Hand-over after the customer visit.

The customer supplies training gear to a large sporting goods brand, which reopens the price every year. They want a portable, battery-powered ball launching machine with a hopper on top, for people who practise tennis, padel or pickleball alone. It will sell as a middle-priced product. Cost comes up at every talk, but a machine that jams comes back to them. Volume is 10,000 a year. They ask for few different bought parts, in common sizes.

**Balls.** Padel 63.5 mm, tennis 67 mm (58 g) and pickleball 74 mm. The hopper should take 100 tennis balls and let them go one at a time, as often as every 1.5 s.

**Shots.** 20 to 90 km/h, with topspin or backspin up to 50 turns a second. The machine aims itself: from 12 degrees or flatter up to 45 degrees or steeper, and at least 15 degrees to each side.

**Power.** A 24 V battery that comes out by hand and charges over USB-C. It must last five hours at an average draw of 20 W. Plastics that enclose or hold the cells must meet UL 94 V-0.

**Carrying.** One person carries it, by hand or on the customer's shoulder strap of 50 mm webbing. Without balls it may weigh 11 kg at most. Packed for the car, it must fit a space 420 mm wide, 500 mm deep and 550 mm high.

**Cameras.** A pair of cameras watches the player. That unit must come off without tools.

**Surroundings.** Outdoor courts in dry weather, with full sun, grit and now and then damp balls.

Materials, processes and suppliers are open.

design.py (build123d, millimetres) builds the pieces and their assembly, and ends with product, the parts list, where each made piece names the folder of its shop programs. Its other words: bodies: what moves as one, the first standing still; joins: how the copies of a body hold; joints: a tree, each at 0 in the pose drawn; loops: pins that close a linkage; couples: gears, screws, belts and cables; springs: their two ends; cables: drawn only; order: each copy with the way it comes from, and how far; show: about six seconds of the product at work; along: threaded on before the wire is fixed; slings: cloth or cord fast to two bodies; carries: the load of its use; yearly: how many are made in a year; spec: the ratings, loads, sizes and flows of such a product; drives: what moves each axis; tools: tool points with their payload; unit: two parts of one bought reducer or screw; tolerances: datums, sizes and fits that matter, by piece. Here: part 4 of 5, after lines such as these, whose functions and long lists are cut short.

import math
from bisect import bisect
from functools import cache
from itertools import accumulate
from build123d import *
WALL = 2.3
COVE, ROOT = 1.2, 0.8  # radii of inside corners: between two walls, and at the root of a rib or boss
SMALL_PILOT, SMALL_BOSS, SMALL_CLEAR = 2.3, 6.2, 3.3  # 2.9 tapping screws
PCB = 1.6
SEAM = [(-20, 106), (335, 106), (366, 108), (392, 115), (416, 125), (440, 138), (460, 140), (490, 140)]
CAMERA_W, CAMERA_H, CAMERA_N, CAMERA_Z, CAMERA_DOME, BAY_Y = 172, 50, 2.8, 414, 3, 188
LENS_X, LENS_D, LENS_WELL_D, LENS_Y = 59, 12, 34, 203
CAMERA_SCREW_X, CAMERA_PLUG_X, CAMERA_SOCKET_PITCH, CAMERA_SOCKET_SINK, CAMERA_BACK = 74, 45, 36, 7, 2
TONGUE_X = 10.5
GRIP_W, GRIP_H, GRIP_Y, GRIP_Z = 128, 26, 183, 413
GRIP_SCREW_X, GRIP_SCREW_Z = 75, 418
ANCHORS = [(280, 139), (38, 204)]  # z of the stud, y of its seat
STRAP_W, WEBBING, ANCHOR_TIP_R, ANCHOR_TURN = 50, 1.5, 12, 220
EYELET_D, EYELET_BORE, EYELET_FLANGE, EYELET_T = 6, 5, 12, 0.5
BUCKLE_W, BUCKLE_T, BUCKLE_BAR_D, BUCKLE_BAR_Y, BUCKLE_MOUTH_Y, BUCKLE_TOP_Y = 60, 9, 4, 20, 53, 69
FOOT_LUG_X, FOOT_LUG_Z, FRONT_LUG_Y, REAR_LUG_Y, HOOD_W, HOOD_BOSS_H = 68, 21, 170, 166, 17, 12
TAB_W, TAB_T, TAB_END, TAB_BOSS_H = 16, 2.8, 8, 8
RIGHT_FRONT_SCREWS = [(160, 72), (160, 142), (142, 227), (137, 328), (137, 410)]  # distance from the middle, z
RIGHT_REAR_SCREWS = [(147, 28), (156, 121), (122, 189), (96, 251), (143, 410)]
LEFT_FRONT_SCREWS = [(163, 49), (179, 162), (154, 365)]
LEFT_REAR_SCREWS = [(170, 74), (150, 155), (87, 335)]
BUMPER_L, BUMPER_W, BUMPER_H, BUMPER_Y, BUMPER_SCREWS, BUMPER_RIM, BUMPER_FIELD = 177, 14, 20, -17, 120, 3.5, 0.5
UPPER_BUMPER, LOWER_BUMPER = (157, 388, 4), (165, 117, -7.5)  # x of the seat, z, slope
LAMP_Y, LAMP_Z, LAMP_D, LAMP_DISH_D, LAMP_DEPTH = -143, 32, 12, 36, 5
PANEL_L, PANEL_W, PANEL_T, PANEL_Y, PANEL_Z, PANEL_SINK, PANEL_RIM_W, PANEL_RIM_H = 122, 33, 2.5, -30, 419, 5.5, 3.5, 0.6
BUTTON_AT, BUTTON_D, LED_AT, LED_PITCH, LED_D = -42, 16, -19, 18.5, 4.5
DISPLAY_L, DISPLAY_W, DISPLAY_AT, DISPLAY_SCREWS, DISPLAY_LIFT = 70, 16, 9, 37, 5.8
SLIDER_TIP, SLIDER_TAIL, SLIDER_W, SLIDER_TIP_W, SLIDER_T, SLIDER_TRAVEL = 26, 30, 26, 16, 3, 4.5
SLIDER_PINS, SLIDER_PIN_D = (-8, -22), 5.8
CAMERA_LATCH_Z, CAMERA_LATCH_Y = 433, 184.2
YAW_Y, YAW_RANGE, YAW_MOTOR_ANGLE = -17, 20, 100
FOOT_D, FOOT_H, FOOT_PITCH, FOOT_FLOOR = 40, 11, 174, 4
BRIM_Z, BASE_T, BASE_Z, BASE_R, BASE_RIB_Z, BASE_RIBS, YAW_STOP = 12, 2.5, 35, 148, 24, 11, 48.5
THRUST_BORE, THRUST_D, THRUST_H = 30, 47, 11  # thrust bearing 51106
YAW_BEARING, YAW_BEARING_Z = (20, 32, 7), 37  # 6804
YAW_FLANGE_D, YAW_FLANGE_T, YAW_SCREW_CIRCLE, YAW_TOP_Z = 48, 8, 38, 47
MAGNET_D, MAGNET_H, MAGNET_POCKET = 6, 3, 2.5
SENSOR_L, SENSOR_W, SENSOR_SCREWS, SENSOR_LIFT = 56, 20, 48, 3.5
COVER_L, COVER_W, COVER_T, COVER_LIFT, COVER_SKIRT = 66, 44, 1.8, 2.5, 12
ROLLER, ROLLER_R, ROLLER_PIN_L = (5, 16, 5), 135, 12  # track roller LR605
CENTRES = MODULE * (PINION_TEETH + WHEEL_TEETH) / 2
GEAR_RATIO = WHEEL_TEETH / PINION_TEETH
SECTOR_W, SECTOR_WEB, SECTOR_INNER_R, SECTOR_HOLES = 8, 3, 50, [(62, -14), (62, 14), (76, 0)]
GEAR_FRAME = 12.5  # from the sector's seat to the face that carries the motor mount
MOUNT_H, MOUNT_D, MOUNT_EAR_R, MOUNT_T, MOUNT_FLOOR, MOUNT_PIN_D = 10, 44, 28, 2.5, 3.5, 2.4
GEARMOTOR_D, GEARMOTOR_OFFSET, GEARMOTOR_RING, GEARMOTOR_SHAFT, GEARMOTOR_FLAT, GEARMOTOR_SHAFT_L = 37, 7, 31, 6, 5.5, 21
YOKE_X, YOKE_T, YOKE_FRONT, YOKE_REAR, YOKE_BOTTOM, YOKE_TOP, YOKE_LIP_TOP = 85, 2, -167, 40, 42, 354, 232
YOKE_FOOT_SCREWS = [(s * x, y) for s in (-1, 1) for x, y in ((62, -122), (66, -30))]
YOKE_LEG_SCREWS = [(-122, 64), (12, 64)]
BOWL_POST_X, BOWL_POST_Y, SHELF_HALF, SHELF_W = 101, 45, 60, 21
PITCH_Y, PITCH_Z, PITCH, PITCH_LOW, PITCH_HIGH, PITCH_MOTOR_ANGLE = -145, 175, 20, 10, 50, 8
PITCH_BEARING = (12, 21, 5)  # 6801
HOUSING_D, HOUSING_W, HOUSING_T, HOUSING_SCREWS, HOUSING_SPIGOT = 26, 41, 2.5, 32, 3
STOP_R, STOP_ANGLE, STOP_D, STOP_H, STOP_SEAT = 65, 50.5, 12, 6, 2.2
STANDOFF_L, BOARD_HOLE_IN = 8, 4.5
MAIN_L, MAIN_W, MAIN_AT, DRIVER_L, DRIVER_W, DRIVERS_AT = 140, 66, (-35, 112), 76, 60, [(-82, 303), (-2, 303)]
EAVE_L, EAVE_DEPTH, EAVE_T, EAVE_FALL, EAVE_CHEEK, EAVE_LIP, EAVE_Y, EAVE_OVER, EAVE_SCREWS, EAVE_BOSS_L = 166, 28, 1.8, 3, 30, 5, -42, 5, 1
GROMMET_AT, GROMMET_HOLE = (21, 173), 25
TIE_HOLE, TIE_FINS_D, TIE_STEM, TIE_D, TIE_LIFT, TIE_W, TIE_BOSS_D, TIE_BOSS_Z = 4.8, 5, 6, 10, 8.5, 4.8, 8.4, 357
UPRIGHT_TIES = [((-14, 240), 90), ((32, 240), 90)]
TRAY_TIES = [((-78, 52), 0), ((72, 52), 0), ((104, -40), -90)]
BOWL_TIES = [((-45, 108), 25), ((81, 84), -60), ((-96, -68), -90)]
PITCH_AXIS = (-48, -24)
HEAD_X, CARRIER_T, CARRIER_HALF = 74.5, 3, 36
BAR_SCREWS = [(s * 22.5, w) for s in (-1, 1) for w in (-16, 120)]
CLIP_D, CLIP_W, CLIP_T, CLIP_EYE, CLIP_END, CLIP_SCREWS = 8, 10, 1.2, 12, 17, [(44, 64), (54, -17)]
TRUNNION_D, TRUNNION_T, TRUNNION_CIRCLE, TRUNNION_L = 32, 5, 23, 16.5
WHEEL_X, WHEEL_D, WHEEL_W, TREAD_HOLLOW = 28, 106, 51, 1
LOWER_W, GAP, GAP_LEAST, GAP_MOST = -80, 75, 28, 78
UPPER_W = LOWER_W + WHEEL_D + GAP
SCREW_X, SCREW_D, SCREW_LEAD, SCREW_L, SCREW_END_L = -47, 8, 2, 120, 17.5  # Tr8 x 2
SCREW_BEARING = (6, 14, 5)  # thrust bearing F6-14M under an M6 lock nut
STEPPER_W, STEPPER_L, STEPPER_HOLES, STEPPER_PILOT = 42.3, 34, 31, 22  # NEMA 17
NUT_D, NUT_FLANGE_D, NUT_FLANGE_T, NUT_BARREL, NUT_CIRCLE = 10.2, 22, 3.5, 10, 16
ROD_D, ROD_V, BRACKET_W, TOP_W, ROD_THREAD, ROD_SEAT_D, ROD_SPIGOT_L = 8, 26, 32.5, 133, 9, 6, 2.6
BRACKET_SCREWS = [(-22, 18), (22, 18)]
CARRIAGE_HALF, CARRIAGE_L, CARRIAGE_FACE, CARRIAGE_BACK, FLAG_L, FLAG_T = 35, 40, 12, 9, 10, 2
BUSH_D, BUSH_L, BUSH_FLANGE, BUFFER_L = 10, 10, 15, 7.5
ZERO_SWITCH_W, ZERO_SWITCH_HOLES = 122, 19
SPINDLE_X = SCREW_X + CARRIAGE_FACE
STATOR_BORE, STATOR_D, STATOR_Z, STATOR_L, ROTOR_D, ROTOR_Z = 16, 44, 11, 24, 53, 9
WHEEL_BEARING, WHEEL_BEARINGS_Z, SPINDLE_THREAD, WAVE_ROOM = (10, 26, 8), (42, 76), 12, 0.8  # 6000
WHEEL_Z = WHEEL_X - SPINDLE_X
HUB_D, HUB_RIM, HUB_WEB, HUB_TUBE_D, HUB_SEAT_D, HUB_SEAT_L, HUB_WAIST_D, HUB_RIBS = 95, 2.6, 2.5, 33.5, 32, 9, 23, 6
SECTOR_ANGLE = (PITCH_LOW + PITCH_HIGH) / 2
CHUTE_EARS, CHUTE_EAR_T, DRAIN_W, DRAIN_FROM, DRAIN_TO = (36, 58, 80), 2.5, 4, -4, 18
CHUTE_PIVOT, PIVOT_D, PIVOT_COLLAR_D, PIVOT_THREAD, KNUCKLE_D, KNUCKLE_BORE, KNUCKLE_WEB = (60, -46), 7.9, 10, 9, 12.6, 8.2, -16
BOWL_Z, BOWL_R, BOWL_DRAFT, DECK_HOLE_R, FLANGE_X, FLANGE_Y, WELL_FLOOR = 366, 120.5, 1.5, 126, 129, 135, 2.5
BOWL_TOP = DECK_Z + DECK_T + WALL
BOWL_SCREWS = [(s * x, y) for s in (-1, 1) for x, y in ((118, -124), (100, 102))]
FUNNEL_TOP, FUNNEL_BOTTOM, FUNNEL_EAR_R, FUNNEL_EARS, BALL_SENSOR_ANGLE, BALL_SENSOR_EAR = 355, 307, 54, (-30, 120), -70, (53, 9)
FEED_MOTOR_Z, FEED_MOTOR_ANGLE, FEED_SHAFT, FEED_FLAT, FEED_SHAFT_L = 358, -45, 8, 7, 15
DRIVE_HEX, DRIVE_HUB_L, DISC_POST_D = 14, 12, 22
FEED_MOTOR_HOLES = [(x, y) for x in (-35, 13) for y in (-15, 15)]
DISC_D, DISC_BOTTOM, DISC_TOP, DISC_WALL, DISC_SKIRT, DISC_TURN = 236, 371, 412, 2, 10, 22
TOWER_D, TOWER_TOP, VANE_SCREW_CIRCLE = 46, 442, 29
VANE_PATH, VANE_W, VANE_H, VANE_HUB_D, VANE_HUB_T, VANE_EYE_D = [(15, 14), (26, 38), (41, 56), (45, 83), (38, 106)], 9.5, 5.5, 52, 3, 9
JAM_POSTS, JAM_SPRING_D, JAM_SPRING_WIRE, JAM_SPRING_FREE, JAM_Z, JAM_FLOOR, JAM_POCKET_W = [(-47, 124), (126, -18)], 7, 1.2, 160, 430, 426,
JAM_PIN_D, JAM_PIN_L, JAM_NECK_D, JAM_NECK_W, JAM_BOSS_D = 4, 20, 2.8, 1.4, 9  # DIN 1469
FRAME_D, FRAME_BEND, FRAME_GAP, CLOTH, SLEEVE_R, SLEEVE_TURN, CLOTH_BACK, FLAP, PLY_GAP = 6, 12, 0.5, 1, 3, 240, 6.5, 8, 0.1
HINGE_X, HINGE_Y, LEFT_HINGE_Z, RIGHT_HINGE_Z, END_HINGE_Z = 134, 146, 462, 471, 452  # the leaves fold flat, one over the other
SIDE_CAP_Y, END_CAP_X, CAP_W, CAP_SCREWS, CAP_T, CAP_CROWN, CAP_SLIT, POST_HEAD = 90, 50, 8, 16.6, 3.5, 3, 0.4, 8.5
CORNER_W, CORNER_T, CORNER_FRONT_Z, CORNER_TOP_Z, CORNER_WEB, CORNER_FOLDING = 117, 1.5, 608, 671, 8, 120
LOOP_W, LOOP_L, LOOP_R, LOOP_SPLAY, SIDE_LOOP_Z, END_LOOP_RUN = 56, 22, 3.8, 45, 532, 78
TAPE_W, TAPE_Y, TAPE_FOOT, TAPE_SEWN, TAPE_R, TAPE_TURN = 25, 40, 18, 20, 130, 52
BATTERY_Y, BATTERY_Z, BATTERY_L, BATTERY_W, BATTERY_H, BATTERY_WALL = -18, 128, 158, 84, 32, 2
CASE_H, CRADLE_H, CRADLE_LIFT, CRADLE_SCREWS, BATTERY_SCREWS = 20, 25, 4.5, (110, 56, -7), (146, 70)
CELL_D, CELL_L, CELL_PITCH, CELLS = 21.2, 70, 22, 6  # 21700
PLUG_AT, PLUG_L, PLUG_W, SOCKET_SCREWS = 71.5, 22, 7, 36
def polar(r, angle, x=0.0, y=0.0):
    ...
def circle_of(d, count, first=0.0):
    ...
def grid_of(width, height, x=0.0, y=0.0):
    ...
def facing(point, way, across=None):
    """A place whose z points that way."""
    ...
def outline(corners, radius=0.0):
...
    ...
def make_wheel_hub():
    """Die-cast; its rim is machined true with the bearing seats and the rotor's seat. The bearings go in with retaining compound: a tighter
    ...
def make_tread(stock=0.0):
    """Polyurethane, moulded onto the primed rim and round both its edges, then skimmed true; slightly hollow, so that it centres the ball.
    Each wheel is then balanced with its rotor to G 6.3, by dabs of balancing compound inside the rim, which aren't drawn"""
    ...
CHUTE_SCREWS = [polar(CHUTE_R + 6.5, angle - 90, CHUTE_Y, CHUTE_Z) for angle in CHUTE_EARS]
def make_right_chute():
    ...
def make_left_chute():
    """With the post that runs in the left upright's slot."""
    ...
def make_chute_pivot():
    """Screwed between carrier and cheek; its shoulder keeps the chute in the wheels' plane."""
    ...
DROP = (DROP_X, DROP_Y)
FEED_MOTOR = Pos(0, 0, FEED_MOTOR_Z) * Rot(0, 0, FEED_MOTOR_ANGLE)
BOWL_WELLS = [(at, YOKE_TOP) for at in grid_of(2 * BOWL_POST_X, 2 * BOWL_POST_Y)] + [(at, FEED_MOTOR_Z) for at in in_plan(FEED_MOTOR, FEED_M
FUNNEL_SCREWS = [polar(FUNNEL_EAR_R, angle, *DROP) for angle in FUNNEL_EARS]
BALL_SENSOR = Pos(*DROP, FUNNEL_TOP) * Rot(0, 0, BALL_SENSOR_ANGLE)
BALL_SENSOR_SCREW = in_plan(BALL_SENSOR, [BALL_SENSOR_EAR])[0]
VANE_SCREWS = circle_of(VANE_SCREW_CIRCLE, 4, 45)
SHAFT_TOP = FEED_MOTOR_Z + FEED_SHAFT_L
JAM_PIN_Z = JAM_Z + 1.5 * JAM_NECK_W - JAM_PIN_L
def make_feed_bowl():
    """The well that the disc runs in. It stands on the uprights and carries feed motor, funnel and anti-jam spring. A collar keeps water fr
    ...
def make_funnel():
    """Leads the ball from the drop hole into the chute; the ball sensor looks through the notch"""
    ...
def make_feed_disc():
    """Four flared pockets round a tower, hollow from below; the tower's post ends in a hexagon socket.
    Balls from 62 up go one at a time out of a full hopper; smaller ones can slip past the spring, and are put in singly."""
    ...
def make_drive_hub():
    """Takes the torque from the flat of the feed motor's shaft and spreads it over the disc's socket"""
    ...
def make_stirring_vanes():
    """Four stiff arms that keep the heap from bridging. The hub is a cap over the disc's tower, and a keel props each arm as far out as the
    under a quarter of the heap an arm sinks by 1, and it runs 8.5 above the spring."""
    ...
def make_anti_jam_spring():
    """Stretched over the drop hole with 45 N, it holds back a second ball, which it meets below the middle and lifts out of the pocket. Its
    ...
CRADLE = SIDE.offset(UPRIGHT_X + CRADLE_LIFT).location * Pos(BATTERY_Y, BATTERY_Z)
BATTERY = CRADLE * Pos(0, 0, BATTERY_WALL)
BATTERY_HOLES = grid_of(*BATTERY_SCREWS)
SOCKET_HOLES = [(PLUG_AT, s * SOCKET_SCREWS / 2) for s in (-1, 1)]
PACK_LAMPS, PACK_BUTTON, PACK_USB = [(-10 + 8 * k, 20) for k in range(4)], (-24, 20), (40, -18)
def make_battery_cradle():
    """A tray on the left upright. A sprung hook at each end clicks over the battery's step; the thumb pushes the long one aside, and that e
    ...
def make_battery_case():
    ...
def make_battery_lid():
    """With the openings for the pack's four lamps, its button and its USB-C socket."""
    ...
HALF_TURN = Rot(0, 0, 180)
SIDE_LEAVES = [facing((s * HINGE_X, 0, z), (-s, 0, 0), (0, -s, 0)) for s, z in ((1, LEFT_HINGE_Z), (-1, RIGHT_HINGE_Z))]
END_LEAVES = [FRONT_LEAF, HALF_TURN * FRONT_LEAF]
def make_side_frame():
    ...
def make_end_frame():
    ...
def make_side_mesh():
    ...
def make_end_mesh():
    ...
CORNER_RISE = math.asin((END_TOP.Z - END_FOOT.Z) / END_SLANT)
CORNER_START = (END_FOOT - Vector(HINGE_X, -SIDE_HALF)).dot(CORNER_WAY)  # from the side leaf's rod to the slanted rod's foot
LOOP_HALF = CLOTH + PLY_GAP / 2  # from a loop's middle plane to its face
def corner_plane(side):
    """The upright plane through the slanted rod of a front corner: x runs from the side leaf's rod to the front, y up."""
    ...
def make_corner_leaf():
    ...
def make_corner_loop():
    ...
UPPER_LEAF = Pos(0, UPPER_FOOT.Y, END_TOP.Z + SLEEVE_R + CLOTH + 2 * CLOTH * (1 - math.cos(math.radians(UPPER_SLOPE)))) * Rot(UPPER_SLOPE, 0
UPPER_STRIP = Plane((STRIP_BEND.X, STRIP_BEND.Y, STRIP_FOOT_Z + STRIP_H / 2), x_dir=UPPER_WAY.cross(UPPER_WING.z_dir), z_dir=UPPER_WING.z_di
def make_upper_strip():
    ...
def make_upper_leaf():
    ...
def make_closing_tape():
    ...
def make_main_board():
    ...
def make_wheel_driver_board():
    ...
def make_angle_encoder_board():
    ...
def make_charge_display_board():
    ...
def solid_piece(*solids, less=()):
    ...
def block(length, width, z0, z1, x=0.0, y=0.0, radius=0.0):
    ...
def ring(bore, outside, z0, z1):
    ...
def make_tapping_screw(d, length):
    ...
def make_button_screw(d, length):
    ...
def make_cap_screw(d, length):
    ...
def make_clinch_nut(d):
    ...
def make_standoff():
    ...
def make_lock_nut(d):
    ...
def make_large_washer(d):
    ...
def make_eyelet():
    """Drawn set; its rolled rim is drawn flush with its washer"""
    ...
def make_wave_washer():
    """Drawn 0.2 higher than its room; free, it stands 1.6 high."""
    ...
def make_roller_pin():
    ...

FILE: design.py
def make_spring_pin():
    neck = JAM_PIN_L - 2 * JAM_NECK_W
    return solid_piece(turned([(0, 0), (JAM_PIN_D - 1, 0), (JAM_PIN_D, 1), (JAM_PIN_D, neck), (JAM_NECK_D, neck), (JAM_NECK_D, neck + JAM_NECK_W), (JAM_PIN_D, neck + JAM_NECK_W), (JAM_PIN_D, JAM_PIN_L - 0.4), (JAM_PIN_D - 1, JAM_PIN_L), (0, JAM_PIN_L)]))


PENNY_T = 1.2
INNER_RINGS = {WHEEL_BEARING: 15.1, PITCH_BEARING: 14.9, YAW_BEARING: 23.8, ROLLER: 8.5}


def make_inner_ring(bearing):
    return ring(bearing[0], INNER_RINGS[bearing], 0, bearing[2])


def make_outer_ring(bearing):
    return ring(INNER_RINGS[bearing] + 0.6, bearing[1], 0, bearing[2])


THRUST_BALL, THRUST_WASHER, THRUST_TRACK = 6.35, 3.75, (THRUST_BORE + THRUST_D) / 4


def make_thrust_shaft_washer():
    groove = Solid.make_torus(THRUST_TRACK, THRUST_BALL / 2 + 0.02, Plane.XY.offset(THRUST_H / 2))
    return solid_piece(post(THRUST_D - 0.2, 0, THRUST_WASHER), less=[post(THRUST_BORE, 0, THRUST_WASHER), groove])


def make_thrust_housing_washer():
    """With the balls and their cage."""
    with BuildPart() as washer:
        with Locations((0, 0, THRUST_H / 2)):
            Cylinder(THRUST_TRACK + 3.7, 2.2)
            Cylinder(THRUST_TRACK - 3.7, 2.2, mode=Mode.SUBTRACT)
            with PolarLocations(THRUST_TRACK, 17):
                Sphere(THRUST_BALL / 2)
        add(post(THRUST_D, THRUST_H - THRUST_WASHER, THRUST_H).cut(post(THRUST_BORE + 2, 0, THRUST_H)))
    return washer.part


def make_screw_bearing_shaft_washer():
    return ring(*SCREW_BEARING[:2], 0, 1.6)


def make_screw_bearing_housing_washer():
    """With the balls and their cage."""
    bore, outside, high = SCREW_BEARING
    return solid_piece(turned([(bore + 2, 1.6), (outside - 2, 1.6), (outside - 2, high - 1.6), (outside, high - 1.6), (outside, high), (bore + 0.4, high), (bore + 0.4, high - 1.6), (bore + 2, high - 1.6)]))


def make_circlip():
    inner = CIRCLIP_GROOVE / 2
    band = post(CIRCLIP_GROOVE + 4.2, 0, 1.2, (0, 0.5)).fuse(block(11.6, 8, 0, 1.2, 0, -inner, 1.5))
    return solid_piece(band, less=[post(CIRCLIP_GROOVE, 0, 1.2), block(3.6, 12, 0, 1.2, 0, -inner), *(post(2, 0, 1.2, (s * 3.8, -inner - 1.5)) for s in (-1, 1))])


def make_magnet():
    return solid_piece(post(MAGNET_D, 0, MAGNET_H))


GEARMOTOR_HOLES = [(x, y - GEARMOTOR_OFFSET) for x, y in circle_of(GEARMOTOR_RING, 6, 30)]


@cache
def make_gearmotor():
    """The shaft points to +z; the gearbox's middle lies toward -y."""
    middle = (0, -GEARMOTOR_OFFSET)
    case = turned([(0, 0), (GEARMOTOR_D, 0), (GEARMOTOR_D, -24), (34.5, -24), (34.5, -53), (31, -54.8), (10, -54.8), (10, -57.3), (0, -57.3)], middle)
    tags = [block(0.5, 3, -60.8, -54.8, s * 11, -GEARMOTOR_OFFSET) for s in (-1, 1)]
    return solid_piece(case, post(12, 0, 6), *tags, less=[post(GEARMOTOR_SHAFT + 0.06, -6, 6), *(post(3, -3, 0, at) for at in GEARMOTOR_HOLES)])


def make_gearmotor_shaft():
    return solid_piece(post(GEARMOTOR_SHAFT, -5.9, GEARMOTOR_SHAFT_L), less=[block(8, 2, GEARMOTOR_SHAFT_L - 12, GEARMOTOR_SHAFT_L, 0, GEARMOTOR_FLAT - GEARMOTOR_SHAFT / 2 + 1)])


def make_feed_motor():
    along = Plane.YZ.shift_origin((0, 0, -16.5))
    can = turned([(0, -40), (31.5, -40), (31.5, -90.5), (28.5, -92), (12.6, -92), (12.6, -94.4), (0, -94.4)], on=along)
    tags = [block(8, 0.5, -18, -15, -96, s * 10.4) for s in (-1, 1)]
    return solid_piece(block(58, 40, -33, 0, -11, 0, 3), post(13, 0, 1), can, *tags, less=[post(FEED_SHAFT + 0.1, -33, 1), *(post(4, -6, 0, at) for at in FEED_MOTOR_HOLES)])


def make_feed_motor_shaft():
    return solid_piece(post(FEED_SHAFT, -33, FEED_SHAFT_L), less=[block(2, 8, FEED_SHAFT_L - 12, FEED_SHAFT_L, FEED_FLAT - FEED_SHAFT / 2 + 1), post(4, FEED_SHAFT_L - 8, FEED_SHAFT_L)])


def make_gap_stepper():
    half, cut = STEPPER_W / 2, 4.5
    section = outline([polar(math.hypot(half, half - cut), turn + s * math.degrees(math.atan2(half - cut, half))) for turn in (0, 90, 180, 270) for s in (-1, 1)])
    holes = [post(3, -4.5, 0, at) for at in grid_of(STEPPER_HOLES, STEPPER_HOLES)]
    return solid_piece(prism(section, -STEPPER_L, 0), post(STEPPER_PILOT, 0, 2), less=[post(SCREW_D + 0.2, -7, 2), block(16, 12, -31, -26, 0, -half), *holes])


def make_lead_screw():
    step, end = SCREW_L - SCREW_END_L, SCREW_BEARING[0]
    return solid_piece(turned([(0, -6.8), (SCREW_D, -6.8), (SCREW_D, step - 0.8), (SCREW_D - 1.6, step), (end, step), (end, SCREW_L - 0.7), (end - 1.4, SCREW_L), (0, SCREW_L)]))


def make_lead_nut():
    body = [post(NUT_D, -NUT_BARREL, NUT_FLANGE_T + 1.5), post(NUT_FLANGE_D, 0, NUT_FLANGE_T)]
    return solid_piece(*body, less=[post(SCREW_D + 0.1, -NUT_BARREL, 6), *(post(3.5, 0, NUT_FLANGE_T, at) for at in circle_of(NUT_CIRCLE, 4))])


def make_bush():
    return solid_piece(turned([(ROD_D + 0.04, 1 - BUSH_L), (BUSH_D - 0.5, 1 - BUSH_L), (BUSH_D, 1.8 - BUSH_L), (BUSH_D, 0), (BUSH_FLANGE, 0), (BUSH_FLANGE, 1), (ROD_D + 0.04, 1)]))


@cache
def make_wheel_stator():
    """Twelve wound teeth, with the Hall sensor board under them."""
    z0, z1 = STATOR_Z, STATOR_Z + STATOR_L
    slots = [prism(oblong(8, 1.6, 0, *polar(STATOR_D / 2, turn), turn), z0 + 3, z1) for turn in range(0, 360, 30)]
    return solid_piece(turned([(STATOR_BORE, z0), (STATOR_D - 3, z0), (STATOR_D - 3, z0 + 3), (STATOR_D, z0 + 3), (STATOR_D, z1 - 3), (STATOR_D - 4, z1 - 3), (STATOR_D - 6, z1), (STATOR_BORE, z1)]), less=slots)


def make_wheel_rotor():
    """A steel bell with its magnets; its collar is bonded to the hub, where a press fit would pinch the bearing under it."""
    end = WHEEL_Z - WHEEL_W / 2
    return solid_piece(turned([(ROTOR_D - 3, ROTOR_Z), (ROTOR_D, ROTOR_Z), (ROTOR_D, end + 1), (ROTOR_D - 2, end + 2), (HUB_SEAT_D + 4, end + 2), (HUB_SEAT_D + 4, end + HUB_SEAT_L), (HUB_SEAT_D, end + HUB_SEAT_L),
                               (HUB_SEAT_D, end), (ROTOR_D - 3, end), (ROTOR_D - 3, end - 5), (STATOR_D + 1, end - 5), (STATOR_D + 1, STATOR_Z + 2.5), (ROTOR_D - 3, STATOR_Z + 2.5)]))


def make_rod_buffer():
    return ring(ROD_D - 0.2, BUSH_FLANGE - 1, 0, BUFFER_L)


def make_zero_switch():
    jaws = [block(4.2, 6.4, 2.5, 11, s * 4.6) for s in (-1, 1)]
    return solid_piece(block(ZERO_SWITCH_HOLES + 6.4, 6.4, 0, 2.5, radius=3), *jaws, less=[post(3.2, 0, 2.5, (s * ZERO_SWITCH_HOLES / 2, 0)) for s in (-1, 1)])


def make_ball_sensor():
    r, side = BALL_SENSOR_EAR
    return solid_piece(block(11, 10, -11, 0, r), block(3, 6, -9, -2, r - 7), block(8, side + 4, -2.5, 0, r, side / 2 + 2, 1), less=[post(3.2, -3, 0, BALL_SENSOR_EAR)])


def make_rubber_stop():
    return solid_piece(turned([(3.3, 0), (STOP_D, 0), (STOP_D - 2, STOP_H), (6.8, STOP_H), (6.8, STOP_SEAT), (3.3, STOP_SEAT)]))


def make_cable_clip():
    """A band round the cable, which runs along y; its two legs lie toward +x."""
    r = CLIP_D / 2 + CLIP_T
    body = [post(2 * r, -CLIP_W / 2, CLIP_W / 2, (0, r), on=OUT), prism(outline([(0, -CLIP_W / 2), (CLIP_END, -CLIP_W / 2, 4), (CLIP_END, CLIP_W / 2, 4), (0, CLIP_W / 2)]), 0, 2 * CLIP_T)]
    return solid_piece(*body, less=[post(CLIP_D, -CLIP_W, CLIP_W, (0, r), on=OUT), post(4.4, 0, 2 * CLIP_T, (CLIP_EYE, 0))])


def make_cable_tie():
    """Drawn shut round its cables, which run along x; its stem is pushed into a hole that bends its fins."""
    along = Plane.YZ.shift_origin((0, 0, TIE_LIFT))
    body = [post(TIE_D + 2.4, -TIE_W / 2, TIE_W / 2, on=along), block(TIE_W + 2, 7, 0, 3, radius=1), turned([(0, -TIE_STEM), (TIE_HOLE - 2, -TIE_STEM), (TIE_FINS_D, 1.5 - TIE_STEM), (TIE_FINS_D, 0), (0, 0)])]
    return solid_piece(*body, less=[post(TIE_D, -TIE_W, TIE_W, on=along)])


BUCKLE_Z = WEBBING + ANCHOR_LOOP_R


def buckle_layer(half_outline, thick):
    """An outline, given by its +x half, about the buckle's middle plane."""
    return prism(outline([*half_outline, *((-x, *rest) for x, *rest in half_outline[::-1])]), BUCKLE_Z - thick / 2, BUCKLE_Z + thick / 2)


def make_buckle_socket():
    half, slot, foot, mouth = BUCKLE_W / 2, STRAP_W / 2 + 0.5, BUCKLE_BAR_Y - 3, BUCKLE_MOUTH_Y
    body = buckle_layer([(half, foot, 2), (half, foot + 12, 1), (half - 4, foot + 15, 2), (half - 4, mouth - 7, 2), (half, mouth - 4, 1), (half, mouth, 1)], BUCKLE_T)
    room = [buckle_layer([(slot, foot - 1), (slot, foot + 8)], BUCKLE_T + 1), buckle_layer([(half + 1, foot + 12.5), (half + 1, mouth - 4), (half - 2.5, mouth - 4), (half - 2.5, mouth + 1)], BUCKLE_T - 3.6)]
    return solid_piece(body.cut(*room), post(BUCKLE_BAR_D, -slot, slot, (BUCKLE_BAR_Y, BUCKLE_Z), on=SIDE))


def make_buckle_plug():
    """Its two barbs show in the socket's sides; the shoulder strap passes the slot at its top."""
    half, mouth, top = BUCKLE_W / 2, BUCKLE_MOUTH_Y, BUCKLE_TOP_Y
    prongs = [(3, mouth - 20, 1), (3, mouth - 1), (half - 8, mouth - 1), (half - 8, mouth - 21, 1), (half - 4, mouth - 20, 2), (half, mouth - 10, 3), (half - 1, mouth - 4.1), (half - 4, mouth - 4.1), (half - 4, mouth + 1)]
    body = [buckle_layer([(half, mouth + 0.1, 1), (half, top, 7)], BUCKLE_T), buckle_layer(prongs, BUCKLE_T - 3.7)]
    return solid_piece(*body, less=[block(STRAP_W + 1, 4, -BUCKLE_T, BUCKLE_T, 0, top - 7.5, 2)])


def make_grommet():
    bore, flange = GROMMET_HOLE - 6, GROMMET_HOLE + 6
    return solid_piece(turned([(bore, -2), (flange, -2), (flange, 0), (GROMMET_HOLE, 0), (GROMMET_HOLE, YOKE_T), (flange, YOKE_T), (flange, YOKE_T + 2), (bore, YOKE_T + 2)]))


def make_status_lamp():
    return solid_piece(turned([(0, -24), (LAMP_D, -24), (LAMP_D, 0), (LAMP_D + 2, 0), (LAMP_D + 2, 1.3), (LAMP_D + 0.6, 2), (8, 2), (7, 3), (4, 3.5), (0, 3.5)]))


def make_lamp_nut():
    return solid_piece(hexagon(15, -2.5, 0), less=[post(LAMP_D + 0.06, -2.5, 0)])


def make_power_button():
    body = turned([(0, -26), (BUTTON_D - 2, -26), (BUTTON_D - 2, -15), (BUTTON_D, -15), (BUTTON_D, 0), (BUTTON_D + 2, 0), (BUTTON_D + 2, 1.2), (BUTTON_D + 0.4, 2), (12.4, 2), (12.4, 1.2), (12, 1.2), (12, 2.3), (0, 2.3)])
    return solid_piece(body, *(block(0.5, 2.8, -33, -26, x) for x in (-4, 0, 4)))


def make_button_nut():
    return solid_piece(hexagon(18, -3, 0), less=[post(BUTTON_D + 0.08, -3, 0)])


def make_cell_pack():
    """Six cells in shrink film under their protection board, with its plug, lamps, button and charging socket."""
    low, top = BATTERY_WALL, BATTERY_WALL + CELL_D
    cells = [post(CELL_D, -CELL_L / 2, CELL_L / 2, ((k - (CELLS - 1) / 2) * CELL_PITCH, low + CELL_D / 2 + 0.05), on=OUT) for k in range(CELLS)]
    film = [block(CELL_PITCH * (CELLS - 1) + 8, CELL_L - 2, z, z + h) for z, h in ((low, 1), (top - 0.5, 2.1))]
    plug = round_end(block(14, PLUG_L + 4, low, low + 12, PLUG_AT - 2), ROOT).cut(block(PLUG_W + 0.2, PLUG_L + 0.2, low, low + 8, PLUG_AT))
    fittings = [*(post(2.8, top, BATTERY_H - 0.3, at) for at in PACK_LAMPS), post(7, top, BATTERY_H, PACK_BUTTON), block(9, 3.4, top, BATTERY_H - 0.3, *PACK_USB, 1.5)]
    return solid_piece(*cells, *film, plug, *fittings, less=[block(8.3, 2.6, BATTERY_H - 6, BATTERY_H, *PACK_USB, 1.2)])


def panel_socket(nose):
    """A plug-in socket on a flange, its nose toward +z."""
    body = [block(10, SOCKET_SCREWS + 8, -1.6, 0, radius=3), block(PLUG_W, PLUG_L - 1, 0, nose, radius=1), block(5, 14, -5, -1.6)]
    return solid_piece(*body, less=[post(3.2, -2, 0, (0, s * SOCKET_SCREWS / 2)) for s in (-1, 1)])


def make_battery_socket():
    return panel_socket(CRADLE_LIFT + 2 * BATTERY_WALL + 7.5)


def make_camera_socket():
    return panel_socket(CAMERA_SOCKET_SINK - 2.5)


CAMERA_SCREWS = [(s * CAMERA_SCREW_X, 0) for s in (-1, 1)]


def make_camera_core():
    """The camera's back plate with both lenses, its processor, its plug and the hook that the release button holds."""
    front, latch, back = LENS_Y - BAY_Y, CAMERA_LATCH_Z - CAMERA_Z, CAMERA_LATCH_Y - SLIDER_T - BAY_Y - 0.1
    lenses = [turned([(0, CAMERA_BACK), (LENS_D, CAMERA_BACK), (LENS_D, front + 1), (LENS_D - 3, front + 1), (LENS_D - 3, front + 0.4), (0, front + 1.2)], (s * LENS_X, 0)) for s in (-1, 1)]
    hook = prism(outline([(latch + 0.1, 0), (latch + 0.1, back), (latch - 3, back), (latch - 3, back - 1), (latch + 1.5, back - 5.5), (latch + 3.6, back - 5.5), (latch + 3.6, 0)]), TONGUE_X - 2.3, TONGUE_X + 2.3, on=SIDE)
    body = [round_end(prism(CAMERA, 0, CAMERA_BACK, -0.1), COVE), block(76, 32, CAMERA_BACK, 16, radius=3), block(PLUG_W, PLUG_L - 1, -2.5, 0, CAMERA_PLUG_X, radius=1)]
    return solid_piece(*body, *lenses, hook, less=[post(SMALL_CLEAR, 0, CAMERA_BACK, at) for at in CAMERA_SCREWS])


# ======================================================================== Places

FLIP = Rot(180, 0, 0)
TURNTABLE = Pos(0, YAW_Y, 0)
RIGHT_UPRIGHT, LEFT_UPRIGHT = SIDE.offset(-UPRIGHT_X).location, SIDE.offset(YOKE_X).location
ACROSS = HEAD * SIDE.location  # v, w, x
CARRIER = ACROSS * Pos(0, 0, -HEAD_X)
CHEEK = ACROSS * Pos(0, 0, CHEEK_X)
CLIPS = [CARRIER * Pos(v + CLIP_EYE, w, CARRIER_T) * Rot(0, 0, 180) for v, w in CLIP_SCREWS]
CARRIAGE = HEAD * Pos(SCREW_X, 0, UPPER_W)
STEPPER = HEAD * Pos(SCREW_X, 0, TOP_W + CARRIER_T) * FLIP
SPINDLES = [ACROSS * Pos(0, w, SPINDLE_X) for w in (UPPER_W, LOWER_W)]
TRUNNIONS = [CARRIER * Pos(*PITCH_AXIS) * Rot(0, 180, 0), ACROSS * Pos(*PITCH_AXIS, HEAD_X)]
HOUSINGS = [facing((s * UPRIGHT_X, PITCH_Y, PITCH_Z), (s, 0, 0), (0, 0, -1)) for s in (-1, 1)]
ENCODER_COVER = TURNTABLE * Pos(0, 0, YAW_TOP_Z + SENSOR_LIFT + PCB)
ENCODERS = [ENCODER_COVER * HALF_TURN * FLIP, HOUSINGS[0] * Pos(0, 0, PITCH_SENSOR_Z + PCB) * FLIP]
GEARS = [YAW_GEARS, PITCH_GEARS]
SECTORS = [YAW_GEARS, PITCH_GEARS * Rot(0, 0, PITCH - SECTOR_ANGLE)]
PINIONS = [gears * Pos(CENTRES, 0) * Rot(0, 0, turn * GEAR_RATIO) for gears, turn in zip(GEARS, (0, SECTOR_ANGLE - PITCH))]
OVER_PINION = facing((0, 0, GEAR_FRAME + MOUNT_H), (0, 0, -1), (0, -1, 0))
GEARMOTORS = [gears * Pos(CENTRES, 0) * OVER_PINION for gears in GEARS]
MAIN_BOARD, *DRIVER_BOARDS = (facing((-YOKE_X - STANDOFF_L, y, z), (-1, 0, 0), (0, -1, 0)) for y, z in (MAIN_AT, *DRIVERS_AT))
EAVES = [facing((-UPRIGHT_X, EAVE_Y, z), (-1, 0, 0), (0, -1, 0)) for z in EAVES_Z]
DISPLAY = PANEL_SEAT.location * Pos(DISPLAY_AT, 0, -DISPLAY_LIFT - PCB)
BUTTON = PANEL_SEAT.location * Pos(BUTTON_AT, 0)
CAMERA_BAY = facing((0, -BAY_Y, CAMERA_Z), (0, -1, 0), (1, 0, 0))
CAMERA_SOCKET = CAMERA_BAY * Pos(CAMERA_PLUG_X, 0, -CAMERA_SOCKET_SINK)
BATTERY_SOCKET = CRADLE * Pos(PLUG_AT, 0, -CRADLE_LIFT)
LATCHES = [CAMERA_LATCH.location, DOOR_CATCH.location]
LATCH_PINS = [LATCHES[0] * Pos(x, 0, SLIDER_T + 0.2) for x in SLIDER_PINS] + [LATCHES[1] * Pos(x, 0, -0.2) * FLIP for x in SLIDER_PINS]
ANCHOR_SEATS = [facing((0, y + EYELET_T, z), (0, 1, 0), (-1, 0, 0)) for z, y in ANCHORS]
DISC = Rot(0, 0, DISC_TURN)
VANES = DISC * Pos(0, 0, TOWER_TOP)
JAM_WAY = (Vector(*JAM_POSTS[1]) - Vector(*JAM_POSTS[0])).normalized()
JAM_SPRING = facing(Vector(*JAM_POSTS[0], JAM_Z) + JAM_WAY * (JAM_PIN_D / 2 + 0.1), JAM_WAY)
ROLLERS = [TURNTABLE * axis for axis in ROLLER_AXES]
SCREW_BEARING_SEAT = HEAD * Pos(SCREW_X, 0, BRACKET_W - CARRIER_T - SCREW_BEARING[2])
TIES = [RIGHT_UPRIGHT * Pos(*at) * Rot(0, 0, turn) * FLIP for at, turn in UPRIGHT_TIES] + [Pos(*at, BASE_Z) * Rot(0, 0, turn) for at, turn in TRAY_TIES]
TIES += [Pos(*at, TIE_BOSS_Z) * Rot(0, 0, turn) * FLIP for at, turn in BOWL_TIES]
CORNERS = [(turn * corner_plane(side), side) for turn in (Pos(), HALF_TURN) for side in (1, -1)]  # left front, right front, right rear, left rear
CORNER_LEAVES = [place * Pos(0, 0, -LOOP_HALF - CORNER_T if side > 0 else LOOP_HALF) for place, side in CORNERS]
END_LOOP_AT = polar(END_LOOP_RUN, math.degrees(CORNER_RISE), CORNER_START, END_HINGE_Z)


def loop_on(place, at, toward):
    """A corner leaf's loop on the rod at that point of the corner's plane; toward: the heading from the leaf to the rod."""
    return place * Pos(*at) * Rot(0, 0, toward - 90) * Pos(0, 0, -LOOP_HALF)


END_LOOPS = [loop_on(place, END_LOOP_AT, math.degrees(CORNER_RISE) - 90) for place, _ in CORNERS]  # sewn to the leaf's inner face
SIDE_LOOPS = [loop_on(place, (0, SIDE_LOOP_Z, -side * (CORNER_T + 2 * LOOP_HALF)), 180) for place, side in CORNERS]  # to its outer face


def other_side(plane):
    """The same seat on the right side of the robot."""
    flip = lambda v: Vector(-v.X, v.Y, v.Z)
    return facing(flip(plane.origin), flip(plane.z_dir), flip(plane.x_dir))


BUMPERS = [bumper_plane(seat).location for seat in (UPPER_BUMPER, LOWER_BUMPER)] + [other_side(bumper_plane(seat)) for seat in (UPPER_BUMPER, LOWER_BUMPER)]
UPPER_STRIPS = [turn * place for turn in (Pos(), HALF_TURN) for place in (UPPER_STRIP.location, other_side(UPPER_STRIP) * HALF_TURN)]
LAMPS = [LAMP_SEAT.location, other_side(LAMP_SEAT)]


def above(place, points, z):
    """Fasteners whose heads lie on the +z side of a place."""
    return [place * Pos(x, y, z) for x, y in points]


def below(place, points, z):
    return [place * Pos(x, y, z) * FLIP for x, y in points]


def through_lugs(lugs):
    return [Pos(x, y, z) * Rot(0, 0, turn) * Pos(-WALL - 0.08, 0) * Rot(0, -90, 0) for x, y, z, turn in lugs]


if __name__ == "__main__":
    short, middle, small, long, large = (make_tapping_screw(*size) for size in ((2.9, 6.5), (2.9, 8), (2.9, 9.5), (2.9, 13), (3.5, 13)))
    m3x6, m3x8, m4x8, m4x10 = (make_button_screw(*size) for size in ((3, 6), (3, 8), (4, 8), (4, 10)))
    nut3, nut4, bumper, bush, magnet, tie, loop = make_clinch_nut(3), make_clinch_nut(4), make_bumper(), make_bush(), make_magnet(), make_cable_tie(), make_corner_loop()
    assembly = Compound(children=[
        TURNTABLE * make_foot_plate(),  # Foot plate-1
        *[place * make_foot() for place in above(TURNTABLE, FEET, 0)],  # Foot
        *[place * large for place in below(TURNTABLE, FEET, FOOT_H - FOOT_FLOOR)],  # Foot screw
        *[place * Pos(0, 0, -ROLLER_PIN_L / 2) * make_roller_pin() for place in ROLLERS],  # Roller pin
        *[place * Pos(0, 0, -ROLLER[2] / 2) * make_inner_ring(ROLLER) for place in ROLLERS],  # Roller bearing inner ring
        *[place * Pos(0, 0, -ROLLER[2] / 2) * make_outer_ring(ROLLER) for place in ROLLERS],  # Roller bearing outer ring
        TURNTABLE * make_yaw_spindle(),  # Yaw spindle-1
        *[place * m4x10 for place in below(TURNTABLE, YAW_SCREWS, FOOT_H)],  # Yaw spindle screw
        TURNTABLE * Pos(0, 0, THRUST_Z) * make_thrust_shaft_washer(),  # Thrust bearing shaft washer-1
        TURNTABLE * Pos(0, 0, THRUST_Z) * make_thrust_housing_washer(),  # Thrust bearing housing washer-1
        TURNTABLE * Pos(0, 0, YAW_BEARING_Z) * make_inner_ring(YAW_BEARING),  # Yaw bearing inner ring-1
        TURNTABLE * Pos(0, 0, YAW_BEARING_Z) * make_outer_ring(YAW_BEARING),  # Yaw bearing outer ring-1
        TURNTABLE * Pos(0, 0, CIRCLIP_Z) * make_circlip(),  # Yaw circlip-1
        *[place * magnet for place in (TURNTABLE * Pos(0, 0, YAW_TOP_Z - MAGNET_POCKET), TRUNNIONS[0] * Pos(0, 0, TRUNNION_L - MAGNET_POCKET))],  # Encoder magnet
        *[place * make_angle_encoder_board() for place in ENCODERS],  # Angle encoder board
        *[place * middle for place in below(ENCODERS[1], SENSOR_HOLES, 0)],  # Encoder screw
        ENCODER_COVER * make_encoder_cover(),  # Encoder cover-1
        *[place * long for place in above(ENCODER_COVER, SENSOR_HOLES, COVER_LIFT + COVER_T)],  # Cover screw
        Pos() * make_base_tray(),  # Base tray-1
        *[place * make_sector() for place in SECTORS],  # Gear sector
        *[place * small for place in above(SECTORS[0], SECTOR_SCREWS, SECTOR_WEB)],  # Yaw sector screw
        *[place * m3x6 for place in above(SECTORS[1], SECTOR_SCREWS, SECTOR_WEB)],  # Pitch sector screw
        *[place * Pos(0, 0, GEAR_FRAME + MOUNT_H - GEARMOTOR_SHAFT_L) * make_pinion() for place in PINIONS],  # Pinion
        *[place * make_gearmotor() for place in GEARMOTORS],  # Aiming gearmotor
        *[place * OVER_PINION * make_gearmotor_shaft() for place in PINIONS],  # Aiming gearmotor shaft

        *[place * MOUNT_SEAT * make_motor_mount() for place in GEARS],  # Motor mount
        *[spot * m3x6 for place in GEARS for spot in below(place * MOUNT_SEAT, GEARMOTOR_SCREWS, MOUNT_H - MOUNT_FLOOR)],  # Gearmotor screw
        *[place * small for place in above(YAW_GEARS * MOUNT_SEAT, MOUNT_EARS, MOUNT_T)],  # Yaw mount screw
        *[place * m3x6 for place in above(PITCH_GEARS * MOUNT_SEAT, MOUNT_EARS, MOUNT_T)],  # Pitch mount screw
        Pos(0, 0, BASE_Z) * make_yoke_foot(),  # Yoke foot-1
        *[place * large for place in above(Pos(), YOKE_FOOT_SCREWS, BASE_Z + YOKE_T)],  # Yoke foot screw
        RIGHT_UPRIGHT * make_right_upright(),  # Right upright-1
        LEFT_UPRIGHT * make_left_upright(),  # Left upright-1
        *[place * nut3 for place in above(RIGHT_UPRIGHT, HOUSING_NUTS + PITCH_MOUNT_EARS, YOKE_T) + below(RIGHT_UPRIGHT, STOPS, 0) + below(LEFT_UPRIGHT, HOUSING_NUTS, 0)],  # Clinch nut M3
        *[place * nut4 for place in above(RIGHT_UPRIGHT, YOKE_LEG_SCREWS, YOKE_T) + below(Pos(), grid_of(2 * BOWL_POST_X, 2 * BOWL_POST_Y), YOKE_TOP - YOKE_T) + below(LEFT_UPRIGHT, YOKE_LEG_SCREWS + CRADLE_NUTS, 0) + below(HEAD, ARM_SCREWS, TOP_W - CARRIER_T) + below(CARRIER, CLIP_SCREWS, 0)],  # Clinch nut M4
        *[place * make_standoff() for place in below(RIGHT_UPRIGHT, STANDOFFS, YOKE_T)],  # Standoff
        *[place * m4x8 for place in below(RIGHT_UPRIGHT, YOKE_LEG_SCREWS, -YOKE_T) + above(LEFT_UPRIGHT, YOKE_LEG_SCREWS, 2 * YOKE_T)],  # Upright screw
        *[place * make_bearing_housing() for place in HOUSINGS],  # Pitch bearing housing
        *[spot * m3x6 for place in HOUSINGS for spot in above(place, HOUSING_HOLES, HOUSING_T)],  # Housing screw
        *[place * Pos(0, 0, -HOUSING_SPIGOT) * make_outer_ring(PITCH_BEARING) for place in HOUSINGS],  # Pitch bearing outer ring
        *[place * Pos(0, 0, -HOUSING_SPIGOT) * make_inner_ring(PITCH_BEARING) for place in HOUSINGS],  # Pitch bearing inner ring
        *[place * make_rubber_stop() for place in above(RIGHT_UPRIGHT, STOPS, YOKE_T)],  # Rubber stop
        *[place * m3x6 for place in above(RIGHT_UPRIGHT, STOPS, YOKE_T + STOP_SEAT)],  # Stop screw
        RIGHT_UPRIGHT * Pos(*GROMMET_AT) * make_grommet(),  # Grommet-1
        *[place * tie for place in TIES],  # Cable tie
        MAIN_BOARD * make_main_board(),  # Main board-1
        *[place * make_wheel_driver_board() for place in DRIVER_BOARDS],  # Wheel driver board
        *[place * m3x6 for place in below(RIGHT_UPRIGHT, STANDOFFS, YOKE_T - STANDOFF_L - PCB)],  # Board screw
        *[place * make_drip_hood() for place in EAVES],  # Drip hood
        *[place * small for place in above(RIGHT_UPRIGHT, EAVE_HOLES, YOKE_T)],  # Hood screw
        CARRIER * make_head_carrier(),  # Head carrier-1
        *[place * make_trunnion() for place in TRUNNIONS],  # Trunnion
        CARRIER * Pos(0, 0, CARRIER_T) * make_backbone(),  # Backbone-1
        *[place * m4x10 for place in below(CARRIER, BAR_SCREWS, 0)],  # Backbone screw
        *[place * m3x8 for place in above(CARRIER, TRUNNION_SCREWS, CARRIER_T)],  # Right trunnion screw
        CHEEK * make_head_cheek(),  # Head cheek-1
        *[place * m3x8 for place in below(CHEEK, TRUNNION_SCREWS, 0)],  # Left trunnion screw
        *[place * m4x8 for place in above(HEAD, ARM_SCREWS, TOP_W + CARRIER_T)],  # Arm screw
        *[place * make_cable_clip() for place in CLIPS],  # Cable clip
        *[place * Pos(CLIP_EYE, 0, 2 * CLIP_T) * m4x8 for place in CLIPS],  # Clip screw
        STEPPER * make_gap_stepper(),  # Gap stepper-1
        STEPPER * make_lead_screw(),  # Lead screw-1
        CARRIAGE * Pos(0, 0, CARRIAGE_L / 2) * make_lead_nut(),  # Lead nut-1
        SCREW_BEARING_SEAT * make_screw_bearing_housing_washer(),  # Screw bearing housing washer-1
        SCREW_BEARING_SEAT * make_screw_bearing_shaft_washer(),  # Screw bearing shaft washer-1
        SCREW_BEARING_SEAT * FLIP * make_lock_nut(6),  # Screw bearing nut-1
        *[place * m3x6 for place in below(HEAD, STEPPER_SCREWS, TOP_W)],  # Stepper screw
        *[place * m3x8 for place in above(CARRIAGE, NUT_SCREWS, CARRIAGE_L / 2 + NUT_FLANGE_T)],  # Lead nut screw
        *[place * make_guide_rod() for place in above(HEAD, RODS, BRACKET_W)],  # Guide rod
        *[place * make_rod_buffer() for place in above(HEAD, RODS, TOP_W - BUFFER_L)],  # Rod buffer
        *[place * m4x8 for place in above(HEAD, RODS, TOP_W + CARRIER_T) + below(HEAD, RODS, BRACKET_W - CARRIER_T)],  # Rod screw
        ACROSS * Pos(0, 0, BAR_X) * make_rod_bracket(),  # Rod bracket-1
        *[place * m4x10 for place in above(ACROSS, BRACKET_SCREWS, BAR_X + CARRIER_T)],  # Bracket screw
        CARRIAGE * make_carriage(),  # Carriage-1
        *[place * bush for place in above(HEAD, RODS, UPPER_W + CARRIAGE_L / 2) + below(HEAD, RODS, UPPER_W - CARRIAGE_L / 2)],  # Guide bush
        CARRIER * Pos(0, ZERO_SWITCH_W, CARRIER_T) * make_zero_switch(),  # Gap home switch-1
        *[place * m3x6 for place in above(CARRIER, ZERO_SWITCH_SCREWS, CARRIER_T + 2.5)],  # Home switch screw
        ACROSS * Pos(0, LOWER_W, BAR_X) * make_wheel_spacer(),  # Wheel spacer-1
        *[place * make_cap_screw(4, 30) for place in below(SPINDLES[0], SPINDLE_SCREWS, -CARRIAGE_FACE - CARRIAGE_BACK)],  # Upper spindle screw
        *[place * make_cap_screw(4, 45) for place in below(CARRIER, LOWER_SCREWS, 0)],  # Lower spindle screw
        *[place * make_wheel_spindle() for place in SPINDLES],  # Wheel spindle
        *[place * make_wheel_stator() for place in SPINDLES],  # Wheel motor stator
        *[place * make_wheel_rotor() for place in SPINDLES],  # Wheel motor rotor
        *[place * Pos(0, 0, WHEEL_Z) * make_wheel_hub() for place in SPINDLES],  # Wheel hub
        *[place * Pos(0, 0, WHEEL_Z) * make_tread() for place in SPINDLES],  # Wheel tread
        *[place * Pos(0, 0, z) * make_inner_ring(WHEEL_BEARING) for place in SPINDLES for z in WHEEL_BEARINGS_Z],  # Wheel bearing inner ring
        *[place * Pos(0, 0, z) * make_outer_ring(WHEEL_BEARING) for place in SPINDLES for z in WHEEL_BEARINGS_Z],  # Wheel bearing outer ring
        *[place * Pos(0, 0, SPINDLE_SHOULDER) * make_wave_washer() for place in SPINDLES],  # Wave washer
        SPINDLES[0] * Pos(0, 0, SPINDLE_END) * make_large_washer(5),  # Wheel washer-1
        SPINDLES[0] * Pos(0, 0, SPINDLE_END + 1) * make_button_screw(5, 10),  # Wheel screw-1
        CHEEK * Pos(0, LOWER_W, -STAY_L) * make_wheel_stay(),  # Wheel stay-1
        CHEEK * Pos(0, LOWER_W, CARRIER_T) * make_button_screw(5, 35),  # Stay screw-1
        Pos() * make_right_chute(),  # Right chute half-1
        Pos() * make_left_chute(),  # Left chute half-1
        CARRIER * Pos(*CHUTE_PIVOT, CARRIER_T) * make_chute_pivot(),  # Chute pivot-1
        *[place * m4x10 for place in below(CARRIER, [CHUTE_PIVOT], 0) + above(CHEEK, [CHUTE_PIVOT], CARRIER_T)],  # Chute pivot screw
        *[place * small for place in above(SIDE.location, CHUTE_SCREWS, WHEEL_X + CHUTE_EAR_T)],  # Chute screw
        Pos() * make_feed_bowl(),  # Feed bowl-1
        *[Pos(*at, z + WELL_FLOOR) * m4x8 for at, z in BOWL_WELLS],  # Bowl screw
        *[place * small for place in above(Pos(), BOWL_SCREWS, BOWL_TOP)],  # Bowl rim screw
        FEED_MOTOR * make_feed_motor(),  # Feed motor-1
        DISC * Pos(0, 0, FEED_MOTOR_Z) * make_feed_motor_shaft(),  # Feed motor shaft-1
        DISC * Pos(0, 0, SHAFT_TOP - DRIVE_HUB_L) * make_drive_hub(),  # Drive hub-1
        DISC * make_feed_disc(),  # Feed disc-1
        Pos(0, 0, SHAFT_TOP + WELL_FLOOR) * m4x8,  # Disc screw-1
        VANES * make_stirring_vanes(),  # Stirring vanes-1
        *[place * small for place in above(VANES, VANE_SCREWS, VANE_HUB_T)],  # Vane screw
        JAM_SPRING * make_anti_jam_spring(),  # Anti-jam spring-1
        *[place * make_spring_pin() for place in above(Pos(), JAM_POSTS, JAM_PIN_Z)],  # Spring pin
        Pos(*DROP, FUNNEL_TOP) * make_funnel(),  # Funnel-1
        BALL_SENSOR * make_ball_sensor(),  # Ball sensor-1
        *[place * small for place in below(Pos(), [*FUNNEL_SCREWS, BALL_SENSOR_SCREW], FUNNEL_TOP - 2.5)],  # Funnel screw
        CRADLE * make_battery_cradle(),  # Battery cradle-1
        *[place * m4x8 for place in above(CRADLE, CRADLE_HOLES, WELL_FLOOR - CRADLE_LIFT)],  # Cradle screw
        BATTERY_SOCKET * make_battery_socket(),  # Battery socket-1
        CAMERA_SOCKET * make_camera_socket(),  # Camera socket-1
        *[spot * middle for place in (BATTERY_SOCKET, CAMERA_SOCKET) for spot in below(place, [(0, y) for _, y in SOCKET_HOLES], -1.6)],  # Socket screw
        BATTERY * make_battery_case(),  # Battery case-1
        BATTERY * make_cell_pack(),  # Battery cell pack-1
        BATTERY * make_battery_lid(),  # Battery lid-1
        *[place * small for place in below(BATTERY, BATTERY_HOLES, CASE_H - 2.5)],  # Battery screw
        Pos() * make_front_shell(),  # Front shell-1
        HALF_TURN * make_rear_shell(),  # Rear shell-1
        Pos() * make_left_panel(),  # Left side panel-1
        Pos() * make_right_panel(),  # Right side panel-1
        Pos() * make_deck(),  # Deck-1
        *[place * large for place in below(Pos(), FOOT_LUGS, FOOT_LUG_Z - WALL - 0.08)],  # Shell foot screw
        *[place * large for place in through_lugs(DECK_LUGS)],  # Deck screw
        *[facing((read(SEAM, z) - TAB_T, y, z), (-1, 0, 0)) * large for y, z in panel_spots(LEFT_FRONT_SCREWS, LEFT_REAR_SCREWS)],  # Left panel screw
        *[facing((-read(SEAM, z) - TAB_BOSS_H - WALL, y, z), (-1, 0, 0)) * large for y, z in panel_spots(RIGHT_FRONT_SCREWS, RIGHT_REAR_SCREWS)],  # Right panel screw
        HALF_TURN * make_grip_sleeve(),  # Grip sleeve-1
        *[facing((s * GRIP_SCREW_X, GRIP_Y - WALL, GRIP_SCREW_Z), (0, -1, 0)) * large for s in (-1, 1)],  # Grip screw
        *[place * make_strap_anchor() for place in ANCHOR_SEATS],  # Strap anchor
        *[place * Pos(0, 0, WEBBING) * make_anchor_doubler() for place in ANCHOR_SEATS],  # Anchor doubler
        *[place * make_eyelet() for place in ANCHOR_SEATS],  # Anchor eyelet
        *[place * Pos(0, 0, ANCHOR_T) * ring(EYELET_D, EYELET_FLANGE, 0, EYELET_T) for place in ANCHOR_SEATS],  # Eyelet washer
        *[place * make_buckle_socket() for place in ANCHOR_SEATS],  # Buckle socket
        *[place * make_buckle_plug() for place in ANCHOR_SEATS],  # Buckle plug
        *[place * Pos(0, 0, z) * make_large_washer(4) for z in (ANCHOR_T + EYELET_T, -EYELET_T - WALL - PENNY_T) for place in ANCHOR_SEATS],  # Anchor washer
        *[place * Pos(0, 0, ANCHOR_T + EYELET_T + PENNY_T) * make_button_screw(4, 20) for place in ANCHOR_SEATS],  # Anchor screw
        *[place * Pos(0, 0, -EYELET_T - WALL - PENNY_T) * FLIP * make_lock_nut(4) for place in ANCHOR_SEATS],  # Anchor nut
        *[place * bumper for place in BUMPERS],  # Bumper
        *[spot * large for place in BUMPERS for spot in below(place, [(s * BUMPER_SCREWS / 2, 0) for s in (-1, 1)], -WALL)],  # Bumper screw
        *[place * make_status_lamp() for place in LAMPS],  # Status lamp
        *[place * Pos(0, 0, -WALL) * make_lamp_nut() for place in LAMPS],  # Status lamp nut
        PANEL_SEAT.location * make_power_panel(),  # Power panel-1
        BUTTON * Pos(0, 0, PANEL_T) * make_power_button(),  # Power button-1
        BUTTON * make_button_nut(),  # Power button nut-1
        DISPLAY * make_charge_display_board(),  # Charge display board-1
        *[place * middle for place in below(DISPLAY, DISPLAY_HOLES, 0)],  # Display screw
        Pos() * make_door(),  # Battery door-1
        LATCHES[0] * make_latch_slider(),  # Latch slider-1
        LATCHES[1] * make_door_catch(),  # Door catch-1
        *[place * Pos(-SLIDER_TAIL, 0, SLIDER_T / 2) * Rot(0, -90, 0) * make_latch_spring() for place in LATCHES],  # Latch spring
        *[place * make_large_washer(3) for place in LATCH_PINS],  # Latch washer
        *[place * Pos(0, 0, 0.8) * short for place in LATCH_PINS],  # Latch screw
        CAMERA_BAY * make_camera_core(),  # Camera core-1
        CAMERA_BAY * make_camera_housing(),  # Camera housing-1
        *[place * small for place in below(CAMERA_BAY, CAMERA_SCREWS, 0)],  # Camera screw
        *[place * make_side_frame() for place in SIDE_LEAVES],  # Side leaf frame
        *[place * Pos(0, 0, SLEEVE_R) * make_side_mesh() for place in SIDE_LEAVES],  # Side leaf mesh
        *[place * make_end_frame() for place in END_LEAVES],  # End leaf frame
        *[place * Pos(0, 0, SLEEVE_R) * make_end_mesh() for place in END_LEAVES],  # End leaf mesh
        *[place * make_corner_leaf() for place in CORNER_LEAVES],  # Corner leaf
        *[place * loop for place in END_LOOPS + SIDE_LOOPS],  # Corner loop
        *[turn * UPPER_LEAF * make_upper_leaf() for turn in (Pos(), HALF_TURN)],  # Upper leaf
        *[place * make_upper_strip() for place in UPPER_STRIPS],  # Upper strip
        SIDE_LEAVES[0] * Pos(-TAPE_Y, TAPE_FOOT, SLEEVE_R - CLOTH) * make_closing_tape(),  # Closing tape-1
        *[seat.location * make_hinge_cap() for seat in hinge_seats()],  # Hinge cap
        *[place * small for seat in hinge_seats() for place in above(seat.location, CAP_HOLES, CAP_T)],  # Hinge cap screw
    ])


# ======================================================================== Product


def made(folder, material, finish):
    return {"folder": folder, "material": material, "finish": finish}


def bought(name, material, finish, grams, *threads, **more):
    return {"bought": name, "material": material, "finish": finish, "grams": grams, **({"threads": [t for group in threads for t in group]} if threads else {}), **more}


def threads(d, pitch, points, z0, z1, male=False):
    return [{"male": male, "d": d, "pitch": pitch, "from": [x, y, z0], "to": [x, y, z1]} for x, y in points]


def standard(size, *names, **more):
    return {name: {"bought": size, **more} for name in names}


def copies(name, *numbers):
    """Copies 1 to n, or from one number to another."""
    first, last = numbers if len(numbers) == 2 else (1, numbers[0])
    return [f"{name}-{k}" for k in range(first, last + 1)]


def xyz(vector):
    return [round(v, 4) for v in vector]


def spot(place, x=0.0, y=0.0, z=0.0):
    return xyz((place * Pos(x, y, z)).position)


def way(place, x=0.0, y=0.0, z=1.0):
    return xyz((place * Pos(x, y, z)).position - place.position)


def put(names, towards=None, travel=20, **more):
    return {"put": [names] if isinstance(names, str) else names, **({"from": towards, "travel": travel} if towards else {}), **more}


def group(name, *steps):
    return {"group": name, "steps": list(steps)}


def members(steps):
    return [name for step in steps for name in (members(step["steps"]) if "group" in step else step["put"]) if not name.startswith("@")]


UP, DOWN, LEFT, RIGHT, FRONT, REAR = [0, 0, 1], [0, 0, -1], [1, 0, 0], [-1, 0, 0], [0, -1, 0], [0, 1, 0]
ALONG_W, AGAINST_W = way(HEAD), way(HEAD, z=-1)
SHELL, PANEL, YELLOW, BLACK, CLOTH_GREY = "#7f8c9b plastic", "#4c5864 plastic", "#dfdc35 plastic", "black plastic", "#b4b9be fabric"
SHEET, NYLON = "aluminium 5052-H32", "PA6-GF30"
GEARMOTOR = "gear motor 37 mm, 24 V, 1:90, 66 rpm, 0.55 N m"
FEED_GEARMOTOR = "worm gear motor 24 V 16 rpm, 3 N m, 58 x 40, shaft 8 mm with M4 end"
STEPPER_UNIT = "NEMA 17 x 34 stepper motor with Tr8 x 2 lead screw, 120 long, its end turned to M6, and flange nut, 1 A, 0.28 N m"
WHEEL_MOTOR = "frameless outer-rotor brushless motor 44 x 24, 24 V, 360 KV, 0.2 N m, Hall sensors and thermistor"
THRUST_BEARING, SCREW_BEARING_UNIT, BUCKLE_UNIT = "thrust ball bearing 51106", "miniature thrust ball bearing F6-14M, 6 x 14 x 5", "side-release buckle for 50 mm webbing, acetal"
LAMP_UNIT, BUTTON_UNIT = "panel indicator lamp 12 mm, LED, 24 V DC, two colours", "latching push button 16 mm with nut, 36 V 3 A"
ROLLER_UNIT, EYELET_UNIT = "track roller LR605-2RSR, 5 x 16 x 5, sealed", "long-barrel eyelet with washer, bore 5, flange 12, for 4 to 5 mm of webbing, nickel-plated brass"
CENTRE = [(0, 0)]

PIECES = {
    "Front shell": made("front_shell", "ASA", SHELL),
    "Rear shell": made("rear_shell", "ASA", SHELL),
    "Left side panel": made("left_panel", "ASA", PANEL),
    "Right side panel": made("right_panel", "ASA", PANEL),
    "Battery door": made("door", "ASA", PANEL),
    "Grip sleeve": made("grip_sleeve", "ASA", SHELL),
    "Deck": made("deck", "ASA", YELLOW),
    "Hinge cap": made("hinge_cap", NYLON, YELLOW),
    "Bumper": made("bumper", "TPU", YELLOW),
